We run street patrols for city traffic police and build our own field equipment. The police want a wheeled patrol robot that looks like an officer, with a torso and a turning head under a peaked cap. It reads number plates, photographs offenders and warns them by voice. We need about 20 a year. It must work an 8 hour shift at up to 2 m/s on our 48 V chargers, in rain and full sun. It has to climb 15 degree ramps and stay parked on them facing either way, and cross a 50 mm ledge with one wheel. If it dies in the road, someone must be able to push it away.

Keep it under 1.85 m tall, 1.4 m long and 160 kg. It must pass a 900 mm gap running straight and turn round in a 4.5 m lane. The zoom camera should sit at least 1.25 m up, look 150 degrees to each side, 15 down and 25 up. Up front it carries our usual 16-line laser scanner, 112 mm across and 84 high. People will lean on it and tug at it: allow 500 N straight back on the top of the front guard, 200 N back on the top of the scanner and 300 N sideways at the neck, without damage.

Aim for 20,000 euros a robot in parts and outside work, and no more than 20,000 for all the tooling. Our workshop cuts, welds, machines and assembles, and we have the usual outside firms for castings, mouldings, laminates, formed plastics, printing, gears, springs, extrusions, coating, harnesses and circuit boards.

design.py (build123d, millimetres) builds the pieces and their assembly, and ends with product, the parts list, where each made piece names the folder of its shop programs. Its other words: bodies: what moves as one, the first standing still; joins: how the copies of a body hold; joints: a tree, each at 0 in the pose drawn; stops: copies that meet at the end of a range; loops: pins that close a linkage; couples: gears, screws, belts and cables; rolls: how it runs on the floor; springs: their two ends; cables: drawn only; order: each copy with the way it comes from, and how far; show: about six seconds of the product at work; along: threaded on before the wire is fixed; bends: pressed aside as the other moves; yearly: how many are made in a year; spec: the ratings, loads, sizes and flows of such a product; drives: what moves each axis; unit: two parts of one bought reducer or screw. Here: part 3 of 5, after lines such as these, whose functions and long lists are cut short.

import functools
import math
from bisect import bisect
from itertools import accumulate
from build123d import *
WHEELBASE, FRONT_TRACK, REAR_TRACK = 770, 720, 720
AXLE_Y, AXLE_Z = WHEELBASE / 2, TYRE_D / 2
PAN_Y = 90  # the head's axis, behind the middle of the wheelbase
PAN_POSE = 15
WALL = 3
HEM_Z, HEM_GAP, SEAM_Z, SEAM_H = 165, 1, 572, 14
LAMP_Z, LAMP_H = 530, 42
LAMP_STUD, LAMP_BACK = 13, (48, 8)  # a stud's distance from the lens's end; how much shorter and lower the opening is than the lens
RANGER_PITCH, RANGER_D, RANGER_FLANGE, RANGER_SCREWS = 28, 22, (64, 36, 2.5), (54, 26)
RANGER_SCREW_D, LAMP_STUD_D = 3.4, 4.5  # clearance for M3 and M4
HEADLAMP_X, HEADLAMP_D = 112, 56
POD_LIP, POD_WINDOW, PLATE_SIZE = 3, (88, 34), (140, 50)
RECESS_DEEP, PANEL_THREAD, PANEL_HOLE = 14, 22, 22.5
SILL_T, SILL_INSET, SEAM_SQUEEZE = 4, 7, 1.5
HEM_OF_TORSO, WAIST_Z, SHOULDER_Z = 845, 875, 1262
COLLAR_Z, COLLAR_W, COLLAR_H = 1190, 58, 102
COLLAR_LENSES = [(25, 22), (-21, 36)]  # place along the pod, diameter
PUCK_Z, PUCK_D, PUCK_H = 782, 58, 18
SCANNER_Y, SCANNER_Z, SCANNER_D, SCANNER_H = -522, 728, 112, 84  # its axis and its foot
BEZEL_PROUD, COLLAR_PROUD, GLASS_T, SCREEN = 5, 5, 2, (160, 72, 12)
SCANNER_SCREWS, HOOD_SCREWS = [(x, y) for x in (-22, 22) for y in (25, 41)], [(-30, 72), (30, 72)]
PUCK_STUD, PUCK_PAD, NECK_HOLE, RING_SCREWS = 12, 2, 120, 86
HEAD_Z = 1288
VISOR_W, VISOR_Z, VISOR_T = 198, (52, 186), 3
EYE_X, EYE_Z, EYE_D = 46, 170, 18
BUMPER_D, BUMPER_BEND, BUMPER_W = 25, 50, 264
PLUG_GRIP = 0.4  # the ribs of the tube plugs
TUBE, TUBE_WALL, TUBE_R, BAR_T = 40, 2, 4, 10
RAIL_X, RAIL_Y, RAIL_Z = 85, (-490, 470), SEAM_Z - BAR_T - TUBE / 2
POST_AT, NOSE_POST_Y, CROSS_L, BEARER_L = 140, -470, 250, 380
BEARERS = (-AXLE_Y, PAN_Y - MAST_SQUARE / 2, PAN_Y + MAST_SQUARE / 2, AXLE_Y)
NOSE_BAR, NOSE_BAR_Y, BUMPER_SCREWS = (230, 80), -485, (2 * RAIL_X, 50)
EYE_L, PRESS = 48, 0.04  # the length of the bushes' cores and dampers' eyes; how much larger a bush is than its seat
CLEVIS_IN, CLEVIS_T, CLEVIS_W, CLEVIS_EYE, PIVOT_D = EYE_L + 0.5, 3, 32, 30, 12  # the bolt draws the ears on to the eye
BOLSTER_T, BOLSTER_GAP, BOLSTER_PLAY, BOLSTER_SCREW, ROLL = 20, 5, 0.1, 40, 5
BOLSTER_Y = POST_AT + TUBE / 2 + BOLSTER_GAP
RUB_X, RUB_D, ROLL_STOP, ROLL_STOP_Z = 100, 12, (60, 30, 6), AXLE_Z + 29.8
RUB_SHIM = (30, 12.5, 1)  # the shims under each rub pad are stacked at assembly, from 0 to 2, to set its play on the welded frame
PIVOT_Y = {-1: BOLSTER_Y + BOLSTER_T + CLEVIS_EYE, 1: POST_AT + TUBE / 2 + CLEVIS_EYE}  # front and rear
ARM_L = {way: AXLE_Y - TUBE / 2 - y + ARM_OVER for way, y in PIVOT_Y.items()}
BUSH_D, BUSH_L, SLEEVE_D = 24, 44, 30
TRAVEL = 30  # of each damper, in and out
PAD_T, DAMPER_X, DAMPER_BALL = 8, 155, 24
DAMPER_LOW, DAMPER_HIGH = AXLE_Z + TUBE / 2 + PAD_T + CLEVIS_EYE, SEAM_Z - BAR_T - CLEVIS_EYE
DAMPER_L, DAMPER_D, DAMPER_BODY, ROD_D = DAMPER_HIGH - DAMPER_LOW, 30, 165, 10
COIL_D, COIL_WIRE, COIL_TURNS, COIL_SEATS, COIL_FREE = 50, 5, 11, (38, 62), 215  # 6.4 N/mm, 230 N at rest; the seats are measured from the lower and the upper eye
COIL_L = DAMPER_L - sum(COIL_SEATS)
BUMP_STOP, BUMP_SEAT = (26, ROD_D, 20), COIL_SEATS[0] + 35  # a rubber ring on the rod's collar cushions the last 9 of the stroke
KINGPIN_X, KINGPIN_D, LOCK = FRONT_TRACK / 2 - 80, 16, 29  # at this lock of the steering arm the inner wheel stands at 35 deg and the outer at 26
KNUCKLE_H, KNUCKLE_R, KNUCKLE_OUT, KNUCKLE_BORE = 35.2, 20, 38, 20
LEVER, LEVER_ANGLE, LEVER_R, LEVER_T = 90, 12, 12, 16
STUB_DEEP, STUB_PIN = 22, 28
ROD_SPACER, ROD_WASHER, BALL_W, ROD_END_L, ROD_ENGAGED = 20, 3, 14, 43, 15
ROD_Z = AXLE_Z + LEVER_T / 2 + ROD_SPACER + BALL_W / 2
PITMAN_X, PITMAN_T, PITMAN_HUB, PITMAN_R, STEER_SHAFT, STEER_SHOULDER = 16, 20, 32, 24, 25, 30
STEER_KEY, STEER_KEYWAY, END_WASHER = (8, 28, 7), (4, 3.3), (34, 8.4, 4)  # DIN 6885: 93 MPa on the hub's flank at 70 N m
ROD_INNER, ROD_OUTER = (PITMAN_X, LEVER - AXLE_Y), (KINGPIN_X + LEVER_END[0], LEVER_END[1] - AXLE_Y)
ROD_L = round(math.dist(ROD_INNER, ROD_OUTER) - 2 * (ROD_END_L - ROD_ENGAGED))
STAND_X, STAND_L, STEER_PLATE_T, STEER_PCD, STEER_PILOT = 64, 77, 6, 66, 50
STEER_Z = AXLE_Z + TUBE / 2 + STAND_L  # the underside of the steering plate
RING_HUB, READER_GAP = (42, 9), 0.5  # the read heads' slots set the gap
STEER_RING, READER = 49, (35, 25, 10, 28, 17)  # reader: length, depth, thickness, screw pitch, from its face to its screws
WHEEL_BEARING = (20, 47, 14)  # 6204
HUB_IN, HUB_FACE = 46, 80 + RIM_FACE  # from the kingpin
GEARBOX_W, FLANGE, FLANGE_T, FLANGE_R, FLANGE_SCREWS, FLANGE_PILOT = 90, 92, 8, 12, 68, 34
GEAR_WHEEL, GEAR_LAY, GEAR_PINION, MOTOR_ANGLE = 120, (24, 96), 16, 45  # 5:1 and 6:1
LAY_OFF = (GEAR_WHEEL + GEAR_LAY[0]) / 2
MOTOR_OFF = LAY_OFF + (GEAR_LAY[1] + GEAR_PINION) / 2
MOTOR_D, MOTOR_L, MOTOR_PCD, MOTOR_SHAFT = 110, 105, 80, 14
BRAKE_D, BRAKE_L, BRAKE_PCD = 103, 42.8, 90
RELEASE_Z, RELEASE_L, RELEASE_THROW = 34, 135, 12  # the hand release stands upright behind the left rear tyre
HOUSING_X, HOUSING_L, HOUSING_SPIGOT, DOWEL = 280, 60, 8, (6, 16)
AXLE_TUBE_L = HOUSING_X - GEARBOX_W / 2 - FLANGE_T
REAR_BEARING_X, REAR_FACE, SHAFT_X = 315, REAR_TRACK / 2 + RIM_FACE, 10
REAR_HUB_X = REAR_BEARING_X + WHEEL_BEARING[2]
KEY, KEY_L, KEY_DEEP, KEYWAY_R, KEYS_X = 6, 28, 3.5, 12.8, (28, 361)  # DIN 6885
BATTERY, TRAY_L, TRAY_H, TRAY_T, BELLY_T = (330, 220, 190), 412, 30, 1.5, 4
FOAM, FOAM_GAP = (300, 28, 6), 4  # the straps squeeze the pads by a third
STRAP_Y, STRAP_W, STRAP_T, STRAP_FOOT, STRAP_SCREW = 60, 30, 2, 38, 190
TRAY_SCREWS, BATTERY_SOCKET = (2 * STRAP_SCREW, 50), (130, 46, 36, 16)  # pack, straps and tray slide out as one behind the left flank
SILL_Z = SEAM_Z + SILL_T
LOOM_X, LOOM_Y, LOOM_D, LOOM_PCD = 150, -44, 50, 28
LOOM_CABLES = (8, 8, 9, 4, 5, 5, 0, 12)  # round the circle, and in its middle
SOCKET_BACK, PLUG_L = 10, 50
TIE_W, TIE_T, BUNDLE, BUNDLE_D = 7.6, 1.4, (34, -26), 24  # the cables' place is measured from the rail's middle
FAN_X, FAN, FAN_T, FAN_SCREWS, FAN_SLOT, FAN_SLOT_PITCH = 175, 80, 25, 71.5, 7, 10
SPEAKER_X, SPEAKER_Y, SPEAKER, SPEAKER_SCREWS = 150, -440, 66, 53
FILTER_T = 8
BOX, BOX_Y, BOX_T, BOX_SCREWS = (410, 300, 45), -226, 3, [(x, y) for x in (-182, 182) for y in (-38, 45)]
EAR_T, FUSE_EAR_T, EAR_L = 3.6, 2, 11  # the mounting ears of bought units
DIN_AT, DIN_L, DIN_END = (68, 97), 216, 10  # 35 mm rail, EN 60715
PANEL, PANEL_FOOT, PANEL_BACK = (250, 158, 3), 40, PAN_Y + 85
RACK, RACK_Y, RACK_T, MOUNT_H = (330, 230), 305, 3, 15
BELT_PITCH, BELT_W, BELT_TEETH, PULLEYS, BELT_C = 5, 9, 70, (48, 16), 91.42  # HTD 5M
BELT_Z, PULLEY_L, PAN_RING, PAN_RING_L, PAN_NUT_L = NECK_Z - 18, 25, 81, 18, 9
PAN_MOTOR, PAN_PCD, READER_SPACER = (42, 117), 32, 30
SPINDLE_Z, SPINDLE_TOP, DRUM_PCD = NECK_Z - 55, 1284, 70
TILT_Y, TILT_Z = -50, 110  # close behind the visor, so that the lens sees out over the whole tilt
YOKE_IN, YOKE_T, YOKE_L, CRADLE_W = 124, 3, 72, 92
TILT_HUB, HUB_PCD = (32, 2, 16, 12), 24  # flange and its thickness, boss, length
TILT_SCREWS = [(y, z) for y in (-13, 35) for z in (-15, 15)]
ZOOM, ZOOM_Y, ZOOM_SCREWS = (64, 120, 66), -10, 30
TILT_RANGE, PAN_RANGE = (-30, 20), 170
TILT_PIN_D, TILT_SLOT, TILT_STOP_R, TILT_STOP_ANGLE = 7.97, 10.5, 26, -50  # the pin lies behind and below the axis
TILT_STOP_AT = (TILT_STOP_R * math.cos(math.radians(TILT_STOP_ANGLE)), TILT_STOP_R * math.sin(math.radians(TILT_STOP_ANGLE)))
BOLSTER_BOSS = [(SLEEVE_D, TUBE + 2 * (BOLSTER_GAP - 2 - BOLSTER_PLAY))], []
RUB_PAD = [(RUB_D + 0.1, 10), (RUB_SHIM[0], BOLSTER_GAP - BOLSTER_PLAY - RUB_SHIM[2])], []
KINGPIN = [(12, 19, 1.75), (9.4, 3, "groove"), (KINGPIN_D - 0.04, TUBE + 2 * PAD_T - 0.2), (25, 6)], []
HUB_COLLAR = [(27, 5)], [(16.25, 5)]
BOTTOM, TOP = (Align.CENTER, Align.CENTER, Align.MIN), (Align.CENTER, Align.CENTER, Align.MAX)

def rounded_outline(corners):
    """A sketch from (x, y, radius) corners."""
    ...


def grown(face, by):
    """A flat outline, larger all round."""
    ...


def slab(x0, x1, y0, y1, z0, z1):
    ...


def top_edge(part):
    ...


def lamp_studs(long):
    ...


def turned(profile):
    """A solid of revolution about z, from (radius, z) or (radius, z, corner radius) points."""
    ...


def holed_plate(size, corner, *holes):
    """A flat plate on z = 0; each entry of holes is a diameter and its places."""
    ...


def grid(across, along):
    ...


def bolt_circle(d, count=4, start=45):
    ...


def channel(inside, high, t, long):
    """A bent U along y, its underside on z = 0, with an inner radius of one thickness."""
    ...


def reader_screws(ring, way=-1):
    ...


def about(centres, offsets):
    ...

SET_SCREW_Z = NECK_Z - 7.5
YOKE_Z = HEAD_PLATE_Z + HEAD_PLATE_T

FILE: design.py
def make_yoke():
    high, half, front = TILT_Z - YOKE_Z, YOKE_L / 2, TILT_Y - 23
    cheek = [(-half, 0, 0), (half, 0, 0), (half, 20, 20), (0, high + 24, 8), (front, high + 24, 8), (front, high - 24, 8), (-half, 20, 10)]
    with BuildPart() as yoke:
        add(channel(YOKE_IN, high + 24, YOKE_T, -2 * front))
        extrude(Plane.YZ * rounded_outline(cheek), YOKE_IN, both=True, mode=Mode.INTERSECT)
        Cylinder(17, 10, mode=Mode.SUBTRACT)  # round the nut of the head's socket
        with Locations(*bolt_circle(DRUM_PCD)):
            Cylinder(2.75, 10, mode=Mode.SUBTRACT)
        for way, middle, screw in ((1, 14, 4.5), (-1, 10, 7)):  # the motor's side; the bush's side, with holes for the driver
            with BuildSketch(Plane.YZ):
                with Locations((TILT_Y, high)):
                    Circle(middle / 2)
                    with Locations(*TILT_SCREWS):
                        Circle(screw / 2)
            extrude(amount=way * YOKE_IN, mode=Mode.SUBTRACT)
        with BuildSketch(Plane.YZ):  # the stop pin's slot
            with BuildLine(mode=Mode.PRIVATE):
                track = CenterArc((TILT_Y, high), TILT_STOP_R, TILT_STOP_ANGLE + TILT_RANGE[0], TILT_RANGE[1] - TILT_RANGE[0])
            SlotArc(track, TILT_SLOT)
        extrude(amount=-YOKE_IN, mode=Mode.SUBTRACT)
    return yoke.part


CRADLE_LOW = ZOOM[2] / 2 + YOKE_T


def make_cradle():
    with BuildPart() as cradle:
        add(channel(CRADLE_W - 2 * YOKE_T, CRADLE_LOW + 18, YOKE_T, 48))
        fillet(cradle.edges().filter_by(Axis.X).group_by(Axis.Z)[-1], 14)
        with Locations((0, -ZOOM_SCREWS / 2), (0, ZOOM_SCREWS / 2)):
            Cylinder(2.25, 10, mode=Mode.SUBTRACT)
        with BuildSketch(Plane.YZ):
            with Locations(*about([(0, CRADLE_LOW)], bolt_circle(HUB_PCD))):
                Circle(1.7)
        extrude(amount=CRADLE_W, mode=Mode.SUBTRACT)
        with BuildSketch(Plane.YZ):
            with Locations(*about([(0, CRADLE_LOW)], [(0, 0), TILT_STOP_AT])):
                Circle(3.15)
        extrude(amount=-CRADLE_W, mode=Mode.SUBTRACT)
    return cradle.part


# ================================================================ standard parts
def ring(outer, bore, long, edge=0.0):
    a, b = bore / 2, outer / 2
    if edge:
        return turned([(a + edge, 0), (b - edge, 0), (b, edge), (b, long - edge), (b - edge, long), (a + edge, long), (a, long - edge), (a, edge)])
    return turned([(a, 0), (b, 0), (b, long), (a, long)])


def stack(*steps):
    """Solid rounds along z, each (diameter, from, to)."""
    with BuildPart() as solid:
        for d, low, high in steps:
            with Locations((0, 0, low)):
                Cylinder(d / 2, high - low, align=BOTTOM)
    return solid.part


def hexagon(flats, low, high):
    with BuildPart() as prism:
        with BuildSketch(Plane.XY.offset(low)):
            RegularPolygon(flats / 2, 6, major_radius=False)
        extrude(amount=high - low)
    return prism.part


HEADS = {"ISO4762": {3: (5.5, 3, 2.5), 4: (7, 4, 3), 5: (8.5, 5, 4), 6: (10, 6, 5), 8: (13, 8, 6)},  # diameter, height, key
         "ISO7380": {3: (5.7, 1.65, 2), 4: (7.6, 2.2, 2.5), 5: (9.5, 2.75, 3), 6: (10.5, 3.3, 4), 8: (14, 4.4, 5)},
         "ISO4017": {10: (16, 6.4, 0), 12: (18, 7.5, 0)}, "TAPPING": {4.2: (8, 3.4, 2.5)}}


@functools.cache
def screw(standard, d, long):
    wide, high, key = HEADS[standard][d]
    with BuildPart() as bolt:
        tip = [(d / 2, 0.8 * d - long), (0.4, -long)] if standard == "TAPPING" else [(d / 2, 0.6 - long), (d / 2 - 0.6, -long)]
        add(turned([(0, 0), (d / 2, 0), *tip, (0, -long)]))
        if standard == "ISO4017":
            add(hexagon(wide, 0, high))
        else:
            crown = [(wide / 2, 0.9 * high), (0.45 * wide, high)] if standard == "ISO4762" else [(wide / 2, 0.15 * high), (0.42 * wide, 0.6 * high), (0.24 * wide, high)]
            add(turned([(0, 0), (wide / 2, 0), *crown, (0, high)]))
            add(hexagon(key, 0.45 * high, high), mode=Mode.SUBTRACT)
    return bolt.part


def set_screw(d, long):
    with BuildPart() as grub:
        Cylinder(d / 2, long, align=TOP)
        add(hexagon(d / 2, -long / 2, 0), mode=Mode.SUBTRACT)
    return grub.part


@functools.cache
def nut(d, flats, high, collar=0.0):
    with BuildPart() as body:
        add(hexagon(flats, 0, high))
        if collar:
            add(stack((0.93 * flats, high, high + collar)))
        Cylinder(d / 2, 60, mode=Mode.SUBTRACT)
    return body.part


def lock_nut(d):
    return nut(d, *{3: (5.5, 2.4, 1.6), 4: (7, 3.2, 1.8), 5: (8, 4.7, 1.5), 6: (10, 5.2, 1.8), 8: (13, 6.8, 2.4), 12: (18, 10.8, 3.6), 16: (24, 14.8, 4.8)}[d])


def parallel_key(w, long, high):
    """Along z, lying on x = 0."""
    with BuildPart() as key:
        with BuildSketch(Plane.YZ):
            SlotOverall(long, w, rotation=90)
        extrude(amount=high)
    return key.part


def flanged_bush(bore, outer, long, flange, thick):
    return turned([(bore / 2, thick), (flange / 2, thick), (flange / 2, 0), (outer / 2, 0), (outer / 2, -long), (bore / 2, -long)])


def make_clinch_nut():
    return turned([(3, -0.9), (4.35, -0.9), (4.35, 0), (5.5, 0), (5.5, 4), (3, 4)])


def make_dowel(d=DOWEL[0], long=DOWEL[1]):
    r = d / 2
    return turned([(0, 0), (r - 0.6, 0), (r, 0.6), (r, long - 0.6), (r - 0.6, long), (0, long)])


def make_bolster_screw():
    with BuildPart() as pin:  # shoulder screw, ISO 7379
        add(stack((24, 0, 11), (KINGPIN_D - 0.04, -BOLSTER_SCREW, 0), (PIVOT_D, -BOLSTER_SCREW - 18, -BOLSTER_SCREW)))
        add(hexagon(8, 5, 12), mode=Mode.SUBTRACT)
    return pin.part


def make_circlip():
    with BuildPart() as clip:  # DIN 472, 47
        add(ring(49.4, 42, 1.75))
        add(slab(0, 30, -5, 5, -1, 3), mode=Mode.SUBTRACT)
    return clip.part


def make_rod_end():
    with BuildPart() as body:
        Cylinder(14, 10.5)
        with Locations(Location((10, 0, 0), (0, 90, 0))):
            add(stack((10, 0, 6), (15, 6, ROD_END_L - 10)))
            add(hexagon(17, ROD_END_L - 16.5, ROD_END_L - 10))
            add(stack((10, ROD_END_L - 30, ROD_END_L)), mode=Mode.SUBTRACT)
        Sphere(9.55, mode=Mode.SUBTRACT)
    return body.part


def make_rod_end_ball():
    with BuildPart() as ball:
        Sphere(9.52)
        Box(30, 30, BALL_W, mode=Mode.INTERSECT)
        Cylinder(5.02, 30, mode=Mode.SUBTRACT)
    return ball.part


# ================================================================ bought units of the chassis
def damper_eye():
    with BuildPart() as eye:
        Cylinder(16, 14, rotation=(0, 90, 0))
        add(stack((14 - 0.2, 12.5, 30)))
        Sphere(DAMPER_BALL / 2 + 0.03, rotation=(0, 90, 0), mode=Mode.SUBTRACT)
    return eye.part


def make_damper_ball():
    """The inner ring of an eye's spherical bearing, with its two spacers."""
    with BuildPart() as ball:
        Sphere(DAMPER_BALL / 2)
        Cylinder(8.5, EYE_L)
        Cylinder(PIVOT_D / 2 + 0.05, EYE_L, mode=Mode.SUBTRACT)
    return ball.part


PISTON = 120  # from the upper eye, at rest


def make_damper_body():
    """From the upper eye along z."""
    with BuildPart() as body:
        add(damper_eye())
        add(stack((DAMPER_D, 24, DAMPER_BODY), (COIL_D + 4, COIL_SEATS[1] - 8, COIL_SEATS[1])))
        add(stack((24.1, PISTON - 5 - TRAVEL, PISTON + 5 + TRAVEL), (ROD_D + 0.1, PISTON, DAMPER_BODY)), mode=Mode.SUBTRACT)
    return body.part


def make_damper_rod():
    """From the lower eye along z."""
    top = DAMPER_L - PISTON
    with BuildPart() as rod:
        add(damper_eye())
        add(stack((COIL_D + 4, COIL_SEATS[0] - 8, COIL_SEATS[0]), (BUMP_STOP[0], COIL_SEATS[0], BUMP_SEAT), (ROD_D, 30, top), (24, top - 5, top + 5)))
    return rod.part


def make_damper_spring():
    radius, high = (COIL_D - COIL_WIRE) / 2, COIL_L - 2 * COIL_WIRE
    with BuildPart() as spring:
        path = Edge.make_helix(high / COIL_TURNS, high, radius, (0, 0, COIL_WIRE))
        with BuildSketch(Plane(path.position_at(0), z_dir=path.tangent_at(0))):
            Circle(COIL_WIRE / 2)
        sweep(path=path, is_frenet=True)
        with Locations((0, 0, 0), (0, 0, COIL_L - COIL_WIRE)):
            add(ring(COIL_D + 0.4, COIL_D - 2 * COIL_WIRE - 0.4, COIL_WIRE))  # the closed ends
    return spring.part


def make_steering_motor():
    """Its mounting face lies on z = 0, and the shaft points down."""
    with BuildPart() as motor:
        add(stack((STEER_PILOT, -3, 0), (80, 0, 80), (76, 80, 185), (60, 185, 195)))
        with Locations((0, 40, 170)):
            Box(26, 14, 22)
        add(stack((STEER_SHOULDER + 0.1, -3, 30)), mode=Mode.SUBTRACT)
        with Locations(*bolt_circle(STEER_PCD)):
            Cylinder(3, 12, align=BOTTOM, mode=Mode.SUBTRACT)
    return motor.part


PITMAN_Z = ROD_Z + BALL_W / 2 + ROD_WASHER
SHAFT_END = PITMAN_Z + 1 - STEER_Z - STEER_PLATE_T  # short of the arm's underside, so that the end screw draws the arm up to the shoulder
STEER_KEY_AT = (0, STEER_SHAFT / 2 - STEER_KEYWAY[0], SHAFT_END + (PITMAN_HUB - 1) / 2)


def make_steering_shaft():
    shoulder = SHAFT_END + PITMAN_HUB - 1
    with BuildPart() as shaft:
        add(stack((STEER_SHAFT - 0.02, SHAFT_END, shoulder), (STEER_SHOULDER - 0.02, shoulder, 29.9)))
        chamfer(shaft.edges().sort_by(Axis.Z)[0], 1)
        with Locations(Location(STEER_KEY_AT, (0, 0, 90))):
            add(parallel_key(*STEER_KEY), mode=Mode.SUBTRACT)
        add(stack((8, SHAFT_END, SHAFT_END + 19)), mode=Mode.SUBTRACT)  # tapped centre, DIN 332-D
    return shaft.part


def make_steering_encoder_ring():
    with BuildPart() as hub:
        add(stack((RING_HUB[0], 0, RING_HUB[1]), (STEER_RING, RING_HUB[1], 19)))
        Cylinder(STEER_SHOULDER / 2 + 0.01, 60, mode=Mode.SUBTRACT)
        with Locations(Location((0, 0, RING_HUB[1] / 2), (0, 90, 0))):
            Cylinder(2, STEER_RING, align=BOTTOM, mode=Mode.SUBTRACT)
    return hub.part


def make_encoder_reader():
    """Its foot lies on z = 0 and its screws on y = 0; it reads toward +y."""
    long, deep, thick, pitch, reach = READER
    with BuildPart() as reader:
        add(slab(-long / 2, long / 2, reach - deep, reach, 0, -thick))
        with BuildSketch():
            with GridLocations(pitch, 0, 2, 1):
                SlotOverall(5, 3.2, rotation=90)
        extrude(amount=-thick, mode=Mode.SUBTRACT)
    return reader.part


def make_gearbox_case():
    """Along z from the axle's middle; the motor lies toward +x."""
    half, lay = GEARBOX_W / 2, GEAR_LAY[1] / 2
    with BuildPart() as case:
        with BuildSketch():
            Circle(GEAR_WHEEL / 2 + 9)
            with Locations((MOTOR_OFF, 0)):
                Circle(MOTOR_D / 2)
            Polygon((7.5, -68.6), (MOTOR_OFF + 6, -54.7), (MOTOR_OFF + 6, 54.7), (7.5, 68.6), align=None)
        extrude(amount=half, both=True)
        add(stack((FLANGE_PILOT, -half - 5, half + 5)))
        add(stack((GEAR_WHEEL + 4, -1, 21), (32.2, -half + 2, half - 2), (27, -60, 60)), mode=Mode.SUBTRACT)
        with Locations((LAY_OFF, 0)):
            add(stack((2 * lay + 4, -20, -1), (GEAR_LAY[0] + 4, -1, 21), (15.1, -36, 36)), mode=Mode.SUBTRACT)
        with Locations((MOTOR_OFF, 0)):
            add(stack((GEAR_PINION + 4, -20, half), (50.1, half - 4, half)), mode=Mode.SUBTRACT)
            with Locations(*MOTOR_SCREWS):
                Cylinder(3.3, 200, mode=Mode.SUBTRACT)
        for way in (-1, 1):
            with Locations(*[(x, y, way * (half - 7)) for x, y in CASE_SCREWS]):
                Cylinder(4, 14, mode=Mode.SUBTRACT)
            with Locations((*bolt_circle(FLANGE_SCREWS, 1, -MOTOR_ANGLE)[0], way * half)):
                Cylinder(DOWEL[0] / 2, DOWEL[1], mode=Mode.SUBTRACT)
    return case.part


MOTOR_SCREWS = bolt_circle(MOTOR_PCD, 4, 0)[:2] + bolt_circle(MOTOR_PCD, 4, 0)[3:]
CASE_SCREWS = bolt_circle(FLANGE_SCREWS * math.sqrt(2), 4, 45 - MOTOR_ANGLE)


def side_gear(crown):
    """The differential's output, keyed for a half shaft; the cage's wheel is drawn on the left one"""
    with BuildPart() as gear:
        add(stack((32, 0.1, GEARBOX_W / 2 - 2.1), *[(GEAR_WHEEL - 0.2, 0.1, 20)] * crown))
        add(stack((20, SHAFT_X - 1, 60)), mode=Mode.SUBTRACT)
        add(slab(0, KEYWAY_R, -KEY / 2, KEY / 2, SHAFT_X, 60), mode=Mode.SUBTRACT)
    return gear.part


def make_layshaft():
    return stack((15, -35.9, 35.9), (GEAR_LAY[1] - 0.2, -18, -2), (GEAR_LAY[0] - 0.2, -2, 20))


def make_input_pinion():
    return stack((GEAR_PINION - 0.2, -19.9, 30)) - (stack((10.02, 9, 30)) - slab(4.01, 6, -6, 6, 0, 30))


def plugged(d, root, tip, z):
    """A unit's round socket with its keyed plug screwed on, pointing along x."""
    middle = (root + tip) / 2
    return stack((0.85 * d, root, tip), (d, middle - 4, middle + 6)).moved(Location((0, 0, z), (0, 90, 0)))


MOTOR_PLUG, BRAKE_PLUG, ENCODER_PLUG = (26, 45, 90, MOTOR_L / 2), (15, 45, 85, 15), (15, 14, 50, 12)  # M23 and M12, IEC 61076-2-101

def make_drive_motor():
    with BuildPart() as motor:
        add(stack((50, -3.5, 0), (MOTOR_D, 0, 16), (MOTOR_D - 10, 16, MOTOR_L - 16), (MOTOR_D, MOTOR_L - 16, MOTOR_L)))
        with Locations((0, 0, MOTOR_L / 2)):
            with PolarLocations(MOTOR_D / 2 - 4, 16):
                Box(7, 3, MOTOR_L - 30)
        add(plugged(*MOTOR_PLUG))
        add(stack((MOTOR_SHAFT + 0.1, -4, MOTOR_L), (61, 19, MOTOR_L - 19)), mode=Mode.SUBTRACT)
        with Locations(*MOTOR_SCREWS):
            Cylinder(3, 12, align=BOTTOM, mode=Mode.SUBTRACT)
        with Locations(*[(x, y, MOTOR_L) for x, y in bolt_circle(BRAKE_PCD, 3, 0)]):
            Cylinder(2.5, 10, align=TOP, mode=Mode.SUBTRACT)
    return motor.part


def make_drive_rotor():
    with BuildPart() as rotor:
        add(stack((10, -GEARBOX_W / 2 + 10, -10), (MOTOR_SHAFT, -10, MOTOR_L + 24), (60, 19.2, MOTOR_L - 19.2), (8, MOTOR_L + 24, MOTOR_L + BRAKE_L + 16)))
        add(slab(6, 9, -9, 9, MOTOR_L + 0.5, MOTOR_L + 25), mode=Mode.SUBTRACT)
        add(slab(4, 6, -6, 6, -GEARBOX_W / 2, -12), mode=Mode.SUBTRACT)  # the flats that drive brake disc and pinion
    return rotor.part


RELEASE = Location((0, 0, RELEASE_Z), (0, 0, -MOTOR_ANGLE))


def make_brake_body():
    with BuildPart() as brake:
        Cylinder(BRAKE_D / 2, BRAKE_L, align=BOTTOM)
        add(plugged(*BRAKE_PLUG))
        with Locations(RELEASE):
            Cylinder(3, BRAKE_D + 12, rotation=(90, 0, 0))
        add(stack((32, 0, BRAKE_L)), mode=Mode.SUBTRACT)
        add(stack((78, 0, 7.4)), mode=Mode.SUBTRACT)
        with Locations(*bolt_circle(BRAKE_PCD, 3, 0)):
            Cylinder(2.65, 100, mode=Mode.SUBTRACT)
        with Locations((0, -24, BRAKE_L), (0, 24, BRAKE_L)):
            Cylinder(1.5, 8, align=TOP, mode=Mode.SUBTRACT)
    return brake.part


def make_brake_lever():
    """The hand release: a stirrup on two pins, with its handle along x."""
    inside = BRAKE_D / 2 + 2.5
    with BuildPart() as lever:
        Cylinder(inside + 3, 12)
        with Locations(Rotation(0, 90, 0)):
            add(stack((8, 0, RELEASE_L), (20, RELEASE_L - 30, RELEASE_L + 10)))
        Cylinder(inside, 12, mode=Mode.SUBTRACT)
        with Locations(Rotation(90, 0, 0), Rotation(-90, 0, 0)):
            add(stack((10, BRAKE_D / 2 + 0.1, inside + 1)))
        split(bisect_by=Plane.YZ.offset(-7))
        Cylinder(3.05, 2 * BRAKE_D, rotation=(90, 0, 0), mode=Mode.SUBTRACT)
    return lever.part


def make_brake_disc():
    return stack((76, 0.1, 7.2), (30, 0.1, 20)) - (stack((MOTOR_SHAFT, 0, 30)) - slab(6, 9, -9, 9, 0, 30))


def make_motor_encoder():
    with BuildPart() as encoder:
        add(stack((38, 0, 22)))
        add(plugged(*ENCODER_PLUG))
        with BuildSketch():
            SlotOverall(56, 12, rotation=90)
        extrude(amount=2)
        add(stack((8.1, 0, 17)), mode=Mode.SUBTRACT)
        with Locations((0, -24), (0, 24)):
            Cylinder(1.7, 10, mode=Mode.SUBTRACT)
    return encoder.part


def make_battery():
    with BuildPart() as pack:
        Box(*BATTERY, align=BOTTOM)
        fillet(pack.edges(), 5)
        with Locations((BATTERY_SOCKET[0], 0, BATTERY[2])):
            Box(*BATTERY_SOCKET[1:], align=BOTTOM)
            Box(BATTERY_SOCKET[1] - 6, BATTERY_SOCKET[2] - 6, BATTERY_SOCKET[3], align=BOTTOM, mode=Mode.SUBTRACT)
        with BuildSketch(Plane.XZ):  # the ramp that the plug's latch hooks under
            with Locations((BATTERY_SOCKET[0] + BATTERY_SOCKET[1] / 2, BATTERY[2] + BATTERY_SOCKET[3])):
                Polygon((0, -1), (0, -6), (1.2, -6), (1.2, -4), align=None)
        extrude(amount=5, both=True)
    return pack.part


def make_battery_plug():
    _, long, wide, high = BATTERY_SOCKET
    with BuildPart() as plug:
        Box(long, wide, high, align=BOTTOM)
        Box(long - 6.1, wide - 6.1, high - 1, align=TOP)
        with BuildSketch(Plane.XZ):  # latch
            with Locations((long / 2, 0)):
                Polygon((0, high), (0, high - 3), (1.4, high - 3), (1.4, -6.1), (0.1, -6.1), (1.4, -10), (3, -10), (3, high), align=None)
        extrude(amount=6, both=True)
    return plug.part


# ================================================================ bought electrics
def boxed_unit(long, wide, high, fins=False, aerials=False, ear=EAR_T):
    """A cased unit with a mounting ear at each end and its terminal block along one edge of the top."""
    with BuildPart() as unit:
        Box(long, wide, high, align=BOTTOM)
        fillet(unit.edges().filter_by(Axis.Z), 3)
        Box(long + 2 * EAR_L, wide * 0.6, ear, align=BOTTOM)
        with GridLocations(long + EAR_L, 0, 2, 1):
            Cylinder(2.25, 20, mode=Mode.SUBTRACT)
        with Locations((0, wide / 2 - 8, high)):
            Box(long - 12, 12, 8, align=BOTTOM)
        if fins:
            with Locations((0, -9, high)):
                with GridLocations(10, 0, int(long / 10) - 1, 1):
                    Box(5, wide - 18, 8, align=TOP, mode=Mode.SUBTRACT)
        if aerials:
            with Locations((-30, -10, high), (30, -10, high)):
                Cylinder(4.5, 70, align=BOTTOM)
    return unit.part


def din_rail(long):
    side = [(13.5, 0, 0), (13.5, 6.5, 0), (17.5, 6.5, 0), (17.5, 7.5, 0), (12.5, 7.5, 0), (12.5, 1, 0)]
    with BuildPart() as rail:
        extrude(Plane.YZ * rounded_outline(side + [(-y, z, r) for y, z, r in side[::-1]]), long / 2, both=True)
        with GridLocations(long - 2 * DIN_END, 0, 2, 1):
            Cylinder(2.25, 10, mode=Mode.SUBTRACT)
    return rail.part


def rail_unit(wide, deep, high):
    with BuildPart() as unit:
        add(slab(-wide / 2, wide / 2, -deep / 2, deep / 2, 3, high - 20))
        add(slab(-wide / 2, wide / 2, -22.5, 22.5, 3, high))
        add(slab(-wide, wide, -16.8, 16.8, 0, 7.5), mode=Mode.SUBTRACT)
        add(slab(-wide, wide, -17.6, 17.6, 6.4, 7.5), mode=Mode.SUBTRACT)
    return unit.part


def make_fan():
    with BuildPart() as fan:
        add(holed_plate((FAN, FAN, FAN_T), 4, (FAN - 4, [(0, 0)]), (4.4, grid(FAN_SCREWS, FAN_SCREWS))))
        add(stack((34, 0, FAN_T - 2)))
        with Locations((0, 0, 1.5)):
            Box(FAN - 2, 4, 3)
            Box(4, FAN - 2, 3)
        for k in range(7):
            with Locations(Rotation(0, 0, 360 * k / 7) * Location((26, 0, 13), (35, 0, 0))):
                Box(20, 22, 1.2)
    return fan.part


def make_fan_filter():
    """Its mat lies under the clip-on grille and is not drawn"""
    with BuildPart() as cassette:
        add(holed_plate((FAN, FAN, FILTER_T), 4, (FAN - 4, [(0, 0)]), (4.4, grid(FAN_SCREWS, FAN_SCREWS))))
        with Locations((0, 0, FILTER_T)):
            with GridLocations(FAN_SLOT_PITCH, 0, 7, 1):
                Box(2, FAN - 2, 2, align=TOP)
    return cassette.part


def make_panel_socket():
    return stack((PANEL_THREAD, -SOCKET_BACK, 0), (27, 0, 3), (20, 3, 15))


def make_cable_plug():
    """Drawn about its socket's origin."""
    return stack((25, 3, 20), (22, 20, PLUG_L - 10), (18, PLUG_L - 10, PLUG_L)) - stack((20, 3, 16))


def make_speaker():
    with BuildPart() as speaker:
        add(holed_plate((SPEAKER, SPEAKER, 2), 6, (SPEAKER - 10, [(0, 0)]), (4.4, grid(SPEAKER_SCREWS, SPEAKER_SCREWS))))
        add(turned([(SPEAKER / 2 - 5, 1), (SPEAKER / 2 - 3, 1), (SPEAKER / 2 - 3, 4), (18, 17), (22, 17), (22, 33), (0, 33), (0, 12), (10, 14)]))
    return speaker.part


LOOM_SLOTS = bolt_circle(LOOM_PCD, 7) + [(0, 0)]


def make_power_grommet():
    """Slit from the rim to each hole, so that it takes cables with their plugs on."""
    r = LOOM_D / 2
    with BuildPart() as plate:
        add(turned([(0, -2), (r + 3, -2), (r + 3, 0), (r, 0), (r, SILL_T), (r + 3, SILL_T), (r + 3, SILL_T + 2), (r - 4, SILL_T + 2), (r - 4, 0), (0, 0)]))
        for d, (x, y) in zip(LOOM_CABLES, LOOM_SLOTS):
            if d:
                with Locations((x, y)):
                    Cylinder(d / 2 + 0.2, 5, mode=Mode.SUBTRACT)  # the membrane grips each cable; drawn as a hole
            if x or y:
                with Locations(Rotation(0, 0, math.degrees(math.atan2(y, x)))):
                    add(slab(LOOM_PCD / 2 if d else 0, r + 4, -0.1, 0.1, -3, SILL_T + 3), mode=Mode.SUBTRACT)
    return plate.part


def make_tube_plug():
    return stack((BUMPER_D - 4 + PLUG_GRIP, -12, 0), (BUMPER_D - 1, 0, 3))


def make_cable_tie():
    """Round the frame's rail and the cables beside it; z runs along the rail."""
    with BuildSketch() as held:
        RectangleRounded(TUBE, TUBE, TUBE_R)
        with Locations((BUNDLE[0], -BUNDLE[1])):
            Circle(BUNDLE_D / 2)
        make_hull()
    with BuildPart() as tie:
        with BuildSketch():
            add(grown(held.face(), TIE_T))
            with Locations((-TUBE / 2 - 3, 0)):
                Rectangle(5, 10)
            add(held.face(), mode=Mode.SUBTRACT)
        extrude(amount=TIE_W / 2, both=True)
    return tie.part


def make_rubber_mount():
    return stack((4, -10, 0), (15, 0, MOUNT_H)) - stack((4, MOUNT_H - 6, MOUNT_H))


def side_lamp(long):
    with BuildPart() as lamp:
        with BuildSketch():
            SlotOverall(long, LAMP_H)
        extrude(amount=5)
        fillet(top_edge(lamp.part), 3.5)
        with BuildSketch():
            SlotOverall(long - LAMP_BACK[0] - 1, LAMP_H - LAMP_BACK[1] - 1)
        extrude(amount=-16)
        with Locations(*lamp_studs(long)):
            Cylinder(2, 12, align=TOP)
    return lamp.part


def make_ranger():
    with BuildPart() as ranger:
        add(holed_plate(RANGER_FLANGE, 5, (RANGER_SCREW_D, grid(*RANGER_SCREWS))))
        with GridLocations(RANGER_PITCH, 0, 2, 1):
            add(stack((RANGER_D, -18, 5)))
            add(stack((RANGER_D - 7, 3.5, 5)), mode=Mode.SUBTRACT)
    return ranger.part


def make_headlamp():
    return turned([(0, -26), (PANEL_THREAD / 2, -26), (PANEL_THREAD / 2, 0), (HEADLAMP_D / 2, 0), (HEADLAMP_D / 2, 11, 1), (HEADLAMP_D / 2 - 3, 11), (HEADLAMP_D / 2 - 3, 9), (10, 12, 40), (0, 12)])


def make_drop_camera():
    with BuildPart() as camera:
        with BuildSketch():
            RectangleRounded(*POD_WINDOW, 4)
        extrude(amount=-2)
        with BuildSketch():
            RectangleRounded(POD_WINDOW[0] - 12, 16, 2)
        extrude(amount=-15)
    return camera.part


def make_stop_button():
    return turned([(0, -16), (11, -16), (11, 0), (14.75, 0), (14.75, 11), (11, 11), (11, 20), (20, 20), (20, 36, 7), (0, 39)])


def make_stop_contacts():
    return slab(-11, 11, -19, 19, -47, -16)


def make_reset_key():
    return stack((PANEL_THREAD, -16, 0), (20, -42, -16), (29.5, 0, 12)) - slab(-1.2, 1.2, -5, 5, 4, 12)


def make_isolator():
    with BuildPart() as switch:
        add(stack((PANEL_THREAD, -45, 0), (56, 0, 10), (34, 10, 18)))
        add(slab(-5, 5, -24, 24, 18, 32))
    return switch.part


def make_charge_socket():
    return stack((PANEL_THREAD, -30, 0), (36, 0, 4), (30, 4, 16))


def make_scanner():
    with BuildPart() as scanner:
        add(stack((SCANNER_D, 0, SCANNER_H)))
        with Locations(*SCANNER_SCREWS):
            Cylinder(2.5, 12, align=BOTTOM, mode=Mode.SUBTRACT)
    return scanner.part


def make_antenna():
    return turned([(0, -22), (PUCK_STUD / 2, -22), (PUCK_STUD / 2, 0), (PUCK_D / 2, 0), (PUCK_D / 2, PUCK_H - 3, 7), (0, PUCK_H)])


def make_display():
    return slab(-SCREEN[0] / 2, SCREEN[0] / 2, -SCREEN[1] / 2, SCREEN[1] / 2, 0, -SCREEN[2])


def make_collar_camera():
    with BuildPart() as camera:
        with BuildSketch():
            SlotOverall(COLLAR_H - 16, COLLAR_W - 16, rotation=90)
        extrude(amount=-18)
        for y, d in COLLAR_LENSES:
            with Locations((0, y)):
                add(stack((d, 0, COLLAR_PROUD)))
                add(ring(d - 5, d - 11, 2).moved(Location((0, 0, COLLAR_PROUD - 2))), mode=Mode.SUBTRACT)
    return camera.part


def make_face_camera():
    with BuildPart() as camera:
        add(slab(-12, 12, -10, 10, 0, -16))
        add(stack((EYE_D, 0, VISOR_T)))
    return camera.part


def make_zoom_camera():
    """Its origin lies on the tilt axis."""
    wide, long, high = ZOOM
    with BuildPart() as camera:
        add(slab(-wide / 2, wide / 2, ZOOM_Y - long / 2 + 25, ZOOM_Y + long / 2, -high / 2, high / 2))
        with Locations(Location((0, ZOOM_Y - long / 2, 0), (-90, 0, 0))):
            add(stack((56, 0, 25)))
            add(stack((46, 0, 4)), mode=Mode.SUBTRACT)
        with Locations((0, -ZOOM_SCREWS / 2, -high / 2), (0, ZOOM_SCREWS / 2, -high / 2)):
            Cylinder(2, 7, align=BOTTOM, mode=Mode.SUBTRACT)
    return camera.part


# ================================================================ bought drives of the head
def make_pan_motor():
    """Its face lies on z = 0, and the shaft points down."""
    with BuildPart() as motor:
        add(stack((25, -2.5, 0), (PAN_MOTOR[0], 0, 46), (PAN_MOTOR[0] - 2, 46, PAN_MOTOR[1])))
        add(stack((8.06, -3, 12)), mode=Mode.SUBTRACT)
        with Locations(*bolt_circle(PAN_PCD)):
            Cylinder(2, 8, align=BOTTOM, mode=Mode.SUBTRACT)
    return motor.part


def make_pan_shaft():
    return stack((8, -25, 11.9)) - slab(3, 5, -5, 5, -26, -5)


BELT_R = [teeth * BELT_PITCH / (2 * math.pi) for teeth in PULLEYS]
BELT_LEAN = math.asin((BELT_R[0] - BELT_R[1]) / BELT_C)
BELT_RUN, BELT_LAND, BELT_BACK, BELT_TOOTH = BELT_C * math.cos(BELT_LEAN), 0.57, 1.17, 2.0


def on_belt(s, out):
    """The point s along the pitch line and out from it; the large pulley is at the origin, the small one on +x."""
    (big, small), a = BELT_R, BELT_LEAN
    wrap = small * (math.pi - 2 * a)
    if s < BELT_RUN:
        return (big + out) * math.sin(a) + s * math.cos(a), (big + out) * math.cos(a) - s * math.sin(a)
    if s < BELT_RUN + wrap:
        t = math.pi / 2 - a - (s - BELT_RUN) / small
        return BELT_C + (small + out) * math.cos(t), (small + out) * math.sin(t)
    s -= BELT_RUN + wrap
    if s < BELT_RUN:
        return BELT_C + (small + out) * math.sin(a) - s * math.cos(a), -(small + out) * math.cos(a) - s * math.sin(a)
    t = a - math.pi / 2 - (s - BELT_RUN) / big
    return (big + out) * math.cos(t), (big + out) * math.sin(t)


def make_pan_belt():
    tooth = [(-1.6, 0), (-1.1, BELT_TOOTH * 0.7), (-0.5, BELT_TOOTH), (0.5, BELT_TOOTH), (1.1, BELT_TOOTH * 0.7), (1.6, 0)]
    with BuildPart() as belt:
        with BuildSketch():
            Polygon(*[on_belt(k * BELT_PITCH / 2, BELT_BACK) for k in range(2 * BELT_TEETH)][::-1], align=None)
            Polygon(*[on_belt((k + 0.5) * BELT_PITCH + u, -BELT_LAND - deep) for k in range(BELT_TEETH) for u, deep in tooth][::-1], align=None, mode=Mode.SUBTRACT)
        extrude(amount=BELT_W / 2, both=True)
    return belt.part


def pulley(which, bore, hub, top, turn):
    """Its teeth lie about z = 0, in step with the belt when the pulley is turned by turn against it."""
    r = BELT_R[which] - BELT_LAND - 0.06
    x, y = on_belt((18.5 if which else BELT_TEETH - 3.5) * BELT_PITCH + which * BELT_PITCH, 0)
    with BuildPart() as wheel:
        with BuildSketch():
            Circle(r)
            with PolarLocations(r, PULLEYS[which], math.degrees(math.atan2(y, x - which * BELT_C)) - turn):
                SlotOverall(2 * BELT_TOOTH + 0.6, 3.5, mode=Mode.SUBTRACT)
        extrude(amount=5.5, both=True)
        add(stack((2 * r + 7, -7, -5.5), (2 * r + 7, 5.5, 7), (hub, 7, top)))
        Cylinder(bore / 2, 60, mode=Mode.SUBTRACT)
        with Locations(Location((0, 0, SET_SCREW_Z - BELT_Z), (0, 90, 0))):
            Cylinder(2, hub, align=BOTTOM, mode=Mode.SUBTRACT)
    return wheel.part


def make_pan_encoder_ring():
    return stack((PAN_RING, 0, 10), (56, 10, PAN_RING_L)) - stack((40.02, 0, PAN_RING_L))


def make_spindle_nut():
    with BuildPart() as body:  # KMK 8
        add(ring(58, 40, PAN_NUT_L))
        with PolarLocations(29, 4):
            Box(5, 6, 30, mode=Mode.SUBTRACT)
    return body.part


def make_v_ring():
    return turned([(34, 3), (37, 3), (41, -0.6), (42.5, -0.6), (39, 4), (40, 4), (40, 9), (34, 9)])


def make_tilt_motor():
    """Its mounting face lies on z = 0, the shaft points along z, and the motor lies toward +x."""
    with BuildPart() as motor:
        add(slab(-18, 40, -20, 20, -33, 0))
        add(stack((13, 0, 1)))
        with Locations(Location((40, 0, -16.5), (0, 90, 0))):
            add(stack((31.5, 0, 52), (30, 52, 62)))
        add(stack((8.06, -28, 2)), mode=Mode.SUBTRACT)
        with Locations(*TILT_SCREWS):
            Cylinder(2, 6, align=TOP, mode=Mode.SUBTRACT)
    return motor.part


def make_tilt_shaft():
    return stack((8, -27.9, 15)) - slab(-5, 5, -5, -3, 3, 16)


def make_tilt_hub():
    flange, thick, boss, long = TILT_HUB
    with BuildPart() as hub:
        add(stack((flange, 0, thick), (boss, thick, long)))
        Cylinder(4.01, 3 * long, mode=Mode.SUBTRACT)
        with Locations(*bolt_circle(HUB_PCD)):
            Cylinder(1.7, 3 * thick, mode=Mode.SUBTRACT)
        with Locations(Location((0, 0, long - 4), (0, 90, 0))):
            Cylinder(2, boss, align=BOTTOM, mode=Mode.SUBTRACT)
    return hub.part


def make_tilt_pin():
    with BuildPart() as pin:  # shoulder screw, ISO 7379
        add(stack((13, 0, 5.5), (TILT_PIN_D, -20, 0), (6, -31, -20)))
        add(hexagon(4, 2, 6), mode=Mode.SUBTRACT)
    return pin.part


def make_small_pulley():
    return pulley(1, 8, 20, 13.5, -90)


def make_large_pulley():
    return pulley(0, 40, 52, PULLEY_L - 9, PAN_POSE - 90) + ring(46, 40, 2).moved(Location((0, 0, PULLEY_L - 9)))


# ================================================================ where each copy lies, and how it goes in
PLACES, BODIES, JOINS = {}, {"frame": []}, []
X, Y, Z = Vector(1, 0, 0), Vector(0, 1, 0), Vector(0, 0, 1)
SIDES, ENDS = {"left": 1, "right": -1}, {"front": -1, "rear": 1}
CARRIERS = {-1: "bolster", 1: "frame"}  # what the front and the rear swing arms hang on
HEAD = Location((0, PAN_Y, HEAD_Z), (0, 0, PAN_POSE))
FASTENERS = {"Cap screw": "ISO4762", "Button screw": "ISO7380", "Hex bolt": "ISO4017", "Tapping screw": "TAPPING"}


def at(x, y, z, up=Z, along=None):
    """A place whose z points up and whose x points along."""
    return Plane((x, y, z), x_dir=along or (Z if abs(up.X) > 0.9 else X), z_dir=up).location


def spots(points, z, up=Z, base=Location()):
    return [base * at(x, y, z, up) for x, y in points]


def fit(piece, places, body="frame"):
    """Enters copies of a piece on a body, and returns their names."""
    known, places = PLACES.setdefault(piece, []), places if isinstance(places, list) else [places]
    names = [f"{piece}-{len(known) + k + 1}" for k in range(len(places))]
    known += places
    BODIES.setdefault(body, []).extend(names)
    return names


def place_of(name):
    piece, _, number = name.rpartition("-")
    return PLACES[piece][int(number) - 1]


def axis_of(place):
    return Plane(place).z_dir


def join(names, others, how):
    """Joins the copies in pairs, or all of them to one."""
    JOINS.extend([a, b, how] for a, b in zip(names, others * len(names) if len(others) == 1 else others))
    return names


def join_all(names, others, how):
    JOINS.extend([a, b, how] for a in names for b in others)
    return names


def put(names, way=None, travel=60):
    """The steps that bring copies in from one way; without a way, each comes along its own z."""
    ways = {}
    for name in names:
        ways.setdefault(tuple(round(v, 4) + 0.0 for v in way or axis_of(place_of(name))), []).append(name)
    return [{"put": copies, "from": list(way), "travel": travel} for way, copies in ways.items()]


def first(names):
    return [{"put": names}]


def group(name, steps, way=None, travel=100, path=None):
    """A subassembly that is built aside, and the step that brings it in."""
    return [{"group": name, "steps": steps}, {"put": ["@" + name], "path": [list(v) for v in path]} if path else put(["@" + name], way, travel)[0]]


def screws(kind, d, long, places, body="frame", travel=None):
    return put(fit(f"{kind} {'' if kind == 'Tapping screw' else 'M'}{d}x{long}", places, body), travel=travel or long + 3)


def bearing(size, place, inner, outer):
    return fit(f"Bearing {size} inner ring", place, inner) + fit(f"Bearing {size} outer ring", place, outer)


def pivot_clevises(way):
    return [at(side * RAIL_X, way * (PIVOT_Y[way] - CLEVIS_EYE), AXLE_Z, Y * way) for side in (1, -1)]


def frame_steps():
    rails = fit("Frame rail", [at(side * RAIL_X, sum(RAIL_Y) / 2, RAIL_Z, Y) for side in (1, -1)])
    bearers = join_all(fit("Bearer", spots([(0, y) for y in BEARERS], SEAM_Z - BAR_T)), rails, "weld")
    posts = fit("Frame post", spots(grid(2 * RAIL_X, 2 * POST_AT)[::-1], (AXLE_Z + RAIL_Z) / 2))
    nose_posts = fit("Nose post", spots([(RAIL_X, NOSE_POST_Y), (-RAIL_X, NOSE_POST_Y)], (HEM_Z + BAR_T + RAIL_Z - TUBE / 2) / 2))
    cross = fit("Cross tube", [at(0, way * POST_AT, AXLE_Z, X) for way in (1, -1)])
    bars = join(fit("Belly bar", spots([(0, POST_AT), (0, -POST_AT)], HEM_Z)), cross, "weld")
    nose_bar = join_all(fit("Nose bar", at(0, NOSE_BAR_Y, HEM_Z)), nose_posts, "weld")
    join(posts + nose_posts, [rails[k] for k in (0, 0, 1, 1, 0, 1)], "weld")
    join(posts, cross * 2, "weld")
    boss = join(fit("Bolster boss", at(0, BOLSTER_BOSS[0][0][1] / 2 - POST_AT, AXLE_Z, -Y)), cross[1:], "weld")
    stop_y = ROLL_STOP[0] / 2 + 1 - BOLSTER_Y - BOLSTER_T
    stops = join(fit("Roll stop", [at(side * (RAIL_X + TUBE / 2), stop_y, ROLL_STOP_Z + ROLL_STOP[1] / 2, X * side, Y) for side in (1, -1)]), posts[1::2], "weld")
    clevises = join(fit("Clevis", pivot_clevises(1)), cross[:1], "weld")
    for way, bearer in ((1, bearers[-1:]), (-1, bearers[:1])):
        clevises += join(fit("Clevis", spots([(DAMPER_X, way * AXLE_Y), (-DAMPER_X, way * AXLE_Y)], SEAM_Z - BAR_T, -Z)), bearer, "weld")
    return first(rails[:1]) + put(bearers, Z) + put(rails[1:], -Z) + put(posts + nose_posts, -Z) + put(cross, -Z) + put(bars + nose_bar, -Z) + put(clevises) + put(boss + stops)


def bolster_steps():
    body, back = "bolster", at(0, -BOLSTER_Y, AXLE_Z, -Y)
    bar = fit("Bolster", back, body)
    steps = first(bar) + put(join(fit("Clevis", pivot_clevises(-1), body), bar, "weld"))
    steps += put(join(fit("Kingpin bush", [back * at(0, 0, 0, -Z), back * at(0, 0, BOLSTER_T)], body), bar, "press"), travel=20)
    pads = [(RUB_X, 0), (-RUB_X, 0)]
    steps += put(fit("Rub pad shim", spots(pads, 0, -Z, back), body), travel=20)
    steps += put(join(fit("Rub pad", spots(pads, RUB_PAD[0][0][1] - RUB_SHIM[2], -Z, back), body), bar, "press"), travel=20)
    return group(body, steps, -Y, 40) + put(fit("Bolster screw", back * Pos(0, 0, BOLSTER_T + 2 + BOLSTER_PLAY)), travel=65)


def swing_arm_steps(way, side, tube, pad, body):
    """The steps that weld on a swing arm and the damper's clevis, and the step that presses in its bush after coating."""
    arm = join(fit("Swing arm" if way > 0 else "Front swing arm", at(side * RAIL_X, way * (AXLE_Y - TUBE / 2 - ARM_L[way] / 2), AXLE_Z, Y * -way), body), tube, "weld")
    pivot = at(side * RAIL_X, way * PIVOT_Y[way], AXLE_Z, X * side)
    sleeve = join(fit("Pivot sleeve", pivot * Pos(0, 0, -BUSH_L / 2 - 1), body), arm, "weld")
    bush = join(fit("Pivot bush", pivot * Pos(0, 0, -BUSH_L / 2), body), sleeve, "press") + fit("Pivot bush core", pivot * Pos(0, 0, -EYE_L / 2), CARRIERS[way])
    clevis = join(fit("Clevis", at(side * DAMPER_X, way * AXLE_Y, DAMPER_LOW - CLEVIS_EYE), body), pad, "weld")
    return put(clevis) + put(arm) + put(sleeve), put(bush)


def wheel_place(end, side):
    return at(SIDES[side] * (FRONT_TRACK if end == "front" else REAR_TRACK) / 2, ENDS[end] * AXLE_Y, AXLE_Z, X * SIDES[side])


def hub_nut_steps(place, body):
    return put(fit("Hub collar", place, body), travel=40) + put(fit("Lock nut M16", place * Pos(0, 0, HUB_COLLAR[0][0][1]), body), travel=30)


def knuckle_steps(side):
    s, body, wheel = SIDES[side], f"{side} knuckle", f"{side} front wheel"
    out = lambda far: at(s * (KINGPIN_X + far), -AXLE_Y, AXLE_Z, X * s)
    level = lambda z, up=Z: at(s * KINGPIN_X, -AXLE_Y, AXLE_Z + z, up)
    knuckle = fit("Knuckle", at(s * KINGPIN_X, -AXLE_Y, AXLE_Z, Z * s, X * s), body)
    bushes = join(fit("Kingpin bush", [level(way * KNUCKLE_H / 2, Z * way) for way in (1, -1)], body), knuckle, "press")
    stub = join(fit("Stub axle", out(KNUCKLE_OUT - STUB_DEEP), body), knuckle, "press")
    pin = join(fit("Spring pin", at(s * (KINGPIN_X + STUB_PIN), -AXLE_Y, AXLE_Z - 16), body), knuckle, "press")
    fork = TUBE / 2 + PAD_T
    steps = group(body, first(knuckle) + put(bushes, travel=20) + put(stub, travel=30) + put(pin, travel=45), X * s)
    steps += put(fit("Kingpin", level(fork - sum(segment[1] for segment in KINGPIN[0][:-1])), "front axle"), travel=90)
    steps += put(fit("Washer M12", level(-fork, -Z), "front axle"), travel=30) + put(fit("Lock nut M12", level(-fork - 2.5, -Z), "front axle"), travel=30)
    hub = fit("Front hub", out(HUB_IN), wheel)
    inner, outer = (bearing(6204, out(far), body, wheel) for far in (HUB_IN, HUB_FACE - 4 - WHEEL_BEARING[2]))
    join([inner[1], outer[1]], hub, "press")
    spacer = fit("Hub spacer", out(HUB_IN + WHEEL_BEARING[2]), body)
    return steps + group(f"{side} hub", first(hub) + put(inner, X * -s, 20) + put(spacer) + put(outer, travel=30), X * s) + hub_nut_steps(out(HUB_FACE - 4), body)


def tie_rod_steps(side):
    s, body = SIDES[side], f"{side} tie rod"
    inner, outer = (Vector(s * x, y, ROD_Z) for x, y in (ROD_INNER, ROD_OUTER))
    along = (outer - inner).normalized()
    steps = first(fit("Tie rod", at(*((inner + outer - along * ROD_L) / 2), along, Z), body))
    for end, inward, carrier in ((inner, along, "steering arm"), (outer, -along, f"{side} knuckle")):
        steps += put(fit("Jam nut M10", at(*(end + inward * ROD_END_L), inward, Z), body), -inward, 25)
        steps += put(fit("Rod end", at(*end, Z, inward), body) + fit("Rod end ball", at(*end), carrier), -inward, 25)
    spacer = fit("Rod spacer", at(outer.X, outer.Y, AXLE_Z + LEVER_T / 2), f"{side} knuckle")
    steps = put(spacer) + group(body, steps, Y, 40) + screws("Hex bolt", 10, 50, at(*(outer + Z * BALL_W / 2)), f"{side} knuckle")
    return steps + put(fit("Rod washer", at(*(inner + Z * BALL_W / 2)), "steering arm"), Y, 40) + screws("Hex bolt", 10, 35, at(*(inner - Z * BALL_W / 2), -Z), "steering arm")


def steering_steps():
    body, arm_body, base, face = "front axle", "steering arm", at(0, -AXLE_Y, 0), STEER_Z + STEER_PLATE_T
    plate = fit("Steering plate", base * Pos(0, 0, STEER_Z), body)
    shaft = fit("Steering shaft", base * Pos(0, 0, face), arm_body)
    steps = first(plate) + put(fit("Steering motor", base * Pos(0, 0, face), body) + shaft) + screws("Cap screw", 6, 16, spots(bolt_circle(STEER_PCD), STEER_Z, -Z, base), body)
    hub = base * Pos(0, 0, PITMAN_Z + PITMAN_HUB)
    steps += put(fit("Steering encoder ring", hub, arm_body), -Z) + put(fit("Set screw M4x6", hub * at(STEER_SHOULDER / 2 - 0.01 + 6, 0, RING_HUB[1] / 2, X), arm_body), travel=12)
    steps += put(fit("Encoder reader", base * Pos(0, reader_screws(STEER_RING)[0][1], STEER_Z), body), -Y, 30)
    steps += screws("Cap screw", 3, 14, spots(reader_screws(STEER_RING), STEER_Z - READER[2], -Z, base), body)
    steps += put(fit("Key 8x28", base * Pos(0, 0, face) * at(*STEER_KEY_AT, Z, Y), arm_body), Y, 20) + put(fit("Steering arm", base * Pos(0, 0, PITMAN_Z), arm_body), -Z, 40)
    steps += put(fit("Shaft end washer", base * at(0, 0, PITMAN_Z, -Z), arm_body), travel=20) + screws("Cap screw", 8, 20, base * at(0, 0, PITMAN_Z - END_WASHER[2], -Z), arm_body)
    return group("steering gear", steps, Z) + screws("Cap screw", 8, 20, spots([(STAND_X, 0), (-STAND_X, 0)], face, Z, base), body)


def front_axle_steps():
    body = "front axle"
    beam = fit("Front beam", at(0, -AXLE_Y, AXLE_Z, X), body)
    steps = first(beam) + put(join(fit("Steering stand", spots([(STAND_X, -AXLE_Y), (-STAND_X, -AXLE_Y)], AXLE_Z + TUBE / 2), body), beam, "weld"))
    bushes = []
    for s in SIDES.values():
        forks = join(fit("Fork plate", [at(s * KINGPIN_X, -AXLE_Y, AXLE_Z + way * TUBE / 2, Z * way, X * s) for way in (1, -1)], body), beam, "weld")
        welded, bush = swing_arm_steps(-1, s, beam, forks[:1], body)
        steps, bushes = steps + put(forks) + welded, bushes + bush
    return steps + bushes + knuckle_steps("left") + knuckle_steps("right") + steering_steps() + tie_rod_steps("left") + tie_rod_steps("right")


GEARBOX = at(0, AXLE_Y, AXLE_Z, X, Vector(0, -math.cos(math.radians(MOTOR_ANGLE)), math.sin(math.radians(MOTOR_ANGLE))))
MOTOR = GEARBOX * Pos(MOTOR_OFF, 0, GEARBOX_W / 2)
BRAKE_LEVER = MOTOR * Pos(0, 0, MOTOR_L) * RELEASE


def half_axle_steps(side):
    s, body, wheel = SIDES[side], "rear axle", f"{side} rear wheel"
    out = lambda x: at(s * x, AXLE_Y, AXLE_Z, X * s)
    key = lambda x: fit("Key 6x28", out(x) * Pos(10 - KEY_DEEP, 0, 0), wheel)
    flange = fit("Axle flange", out(GEARBOX_W / 2), body)
    tube = join(fit("Axle tube", out(HOUSING_X - AXLE_TUBE_L / 2), body), flange, "weld")
    housing = join(fit("Bearing housing", out(HOUSING_X - HOUSING_SPIGOT), body), tube, "weld")
    pad = join(fit("Damper pad", at(s * DAMPER_X, AXLE_Y, AXLE_Z + TUBE / 2), body), tube, "weld")
    welded, bush = swing_arm_steps(1, s, tube, pad, body)
    steps = put(join(fit("Dowel", out((GEARBOX_W - DOWEL[1]) / 2) * Pos(FLANGE_SCREWS / 2, 0, 0), body), ["Gearbox case-1"], "press"), travel=20)
    steps += group(f"{side} half axle", first(flange) + put(tube) + put(housing) + put(pad) + welded + bush, X * s, 30)
    steps += screws("Cap screw", 8, 20, spots(grid(FLANGE_SCREWS, FLANGE_SCREWS), FLANGE_T, Z, out(GEARBOX_W / 2)), body)
    shaft, rings = fit("Half shaft", out(SHAFT_X), wheel), bearing(6204, out(REAR_BEARING_X), wheel, body)
    join(rings[:1], shaft, "press")
    steps += group(f"{side} half shaft", first(shaft) + put(key(KEYS_X[0]), Z, 20) + put(rings, travel=100), X * s, 345)
    steps += put(fit("Circlip", out(REAR_HUB_X + 0.05), body), travel=90) + put(join(fit("Shaft seal", out(HOUSING_X + HOUSING_L - 7), body), housing, "press"), travel=90)
    return steps + put(key(KEYS_X[1]), Z, 20) + put(fit("Rear hub", out(REAR_HUB_X), wheel), travel=90) + hub_nut_steps(out(REAR_FACE), wheel)


def rear_axle_steps():
    body, rotor = "rear axle", "drive rotor"
    pinion = fit("Input pinion", GEARBOX * Pos(MOTOR_OFF, 0, 0), rotor)
    gears = fit("Left side gear", at(0, AXLE_Y, AXLE_Z, X), "left rear wheel") + fit("Right side gear", at(0, AXLE_Y, AXLE_Z, -X), "right rear wheel")
    steps = first(fit("Gearbox case", GEARBOX, body) + gears + fit("Layshaft", GEARBOX * Pos(LAY_OFF, 0, 0), "layshaft") + pinion)
    steps += half_axle_steps("left") + half_axle_steps("right")
    steps += put(fit("Drive motor", MOTOR, body) + fit("Drive rotor", MOTOR, rotor), travel=50) + screws("Cap screw", 6, 100, spots(MOTOR_SCREWS, -GEARBOX_W, -Z, MOTOR), body)
    brake, encoder = MOTOR * Pos(0, 0, MOTOR_L), MOTOR * Pos(0, 0, MOTOR_L + BRAKE_L)
    steps += put(fit("Brake", brake, body) + fit("Brake disc", brake, rotor) + fit("Brake lever", BRAKE_LEVER, "brake release"), travel=70) + screws("Cap screw", 5, 50, spots(bolt_circle(BRAKE_PCD, 3, 0), 0, Z, encoder), body)
    return steps + put(fit("Motor encoder", encoder, body), travel=30) + screws("Cap screw", 3, 8, spots([(0, -24), (0, 24)], 2, Z, encoder), body)


def eye_bolt_steps(s, x, y, z, body):
    """A bolt through a clevis, with its head outboard."""
    half = CLEVIS_IN / 2 + CLEVIS_T
    return put(fit("Lock nut M12", at(s * (x - half), y, z, X * -s), body), Y * math.copysign(1, y), 30) + screws("Hex bolt", 12, 70, at(s * (x + half), y, z, X * s), body)


def suspension_steps():
    steps = bolster_steps()
    for end, way in ENDS.items():
        steps += group(f"{end} axle", front_axle_steps() if way < 0 else rear_axle_steps(), -Z, 380)
        for side, s in SIDES.items():
            name, x, y = f"{side} {end} damper", s * DAMPER_X, way * AXLE_Y
            damper = fit("Damper body", at(x, y, DAMPER_HIGH, -Z), name) + fit("Damper rod", at(x, y, DAMPER_LOW), name + " rod") + fit("Damper spring", at(x, y, DAMPER_LOW + COIL_SEATS[0]), name)
            damper += fit("Bump stop", at(x, y, DAMPER_LOW + BUMP_SEAT), name + " rod")
            damper += fit("Damper ball", at(x, y, DAMPER_HIGH, X)) + fit("Damper ball", at(x, y, DAMPER_LOW, X), f"{end} axle")
            steps += eye_bolt_steps(s, RAIL_X, way * PIVOT_Y[way], AXLE_Z, CARRIERS[way]) + put(damper, Y * way, 130)
            steps += eye_bolt_steps(s, DAMPER_X, y, DAMPER_HIGH, "frame") + eye_bolt_steps(s, DAMPER_X, y, DAMPER_LOW, f"{end} axle")
    return steps


BATTERY_TOP = HEM_Z + TRAY_T + BATTERY[2]

def battery_steps():
    under, feet, across = HEM_Z - BELLY_T, grid(2 * STRAP_SCREW, 2 * STRAP_Y), [(0, STRAP_Y), (0, -STRAP_Y)]
    tray = fit("Battery tray", at(0, 0, HEM_Z, Z, Y))
    built = first(tray) + put(join(fit("Strap stud", spots(feet, HEM_Z)), tray, "press"), -Z, 20) + put(join(fit("Clinch nut", spots(grid(*TRAY_SCREWS), HEM_Z + TRAY_T)), tray, "press"), travel=10)
    pack = fit("Battery", at(0, 0, HEM_Z + TRAY_T))
    built += put(pack) + put(join(fit("Battery pad", spots(across, BATTERY_TOP)), pack, "glue"), travel=30)
    built += put(fit("Battery strap", spots(across, BATTERY_TOP + FOAM_GAP + STRAP_T, -Z)), Z, 220) + put(fit("Lock nut M5", spots(feet, HEM_Z + TRAY_T + STRAP_T)), travel=20)
    steps = put(fit("Belly plate", at(0, 0, under)), -Z) + screws("Button screw", 8, 12, spots(grid(2 * RAIL_X, 2 * POST_AT), under, -Z))
    steps += group("battery", built, X, 560) + screws("Button screw", 6, 12, spots(grid(*TRAY_SCREWS), under, -Z))
    return steps + put(join(fit("Battery plug", at(BATTERY_SOCKET[0], 0, BATTERY_TOP + BATTERY_SOCKET[3])), pack, "snap"), travel=25)


BOX_FLOOR, RACK_TOP = at(0, BOX_Y, SILL_Z + BOX_T), at(0, RACK_Y, SILL_Z + MOUNT_H + RACK_T)
PANEL_FACE = at(0, PANEL_BACK, WAIST_Z - WALL, Y, -X)


def stud_steps(holes, base, sheet, thick=BOX_T):
    return put(join(fit("Stud", spots(holes, -thick, Z, base)), sheet, "press"), -axis_of(base), 20)
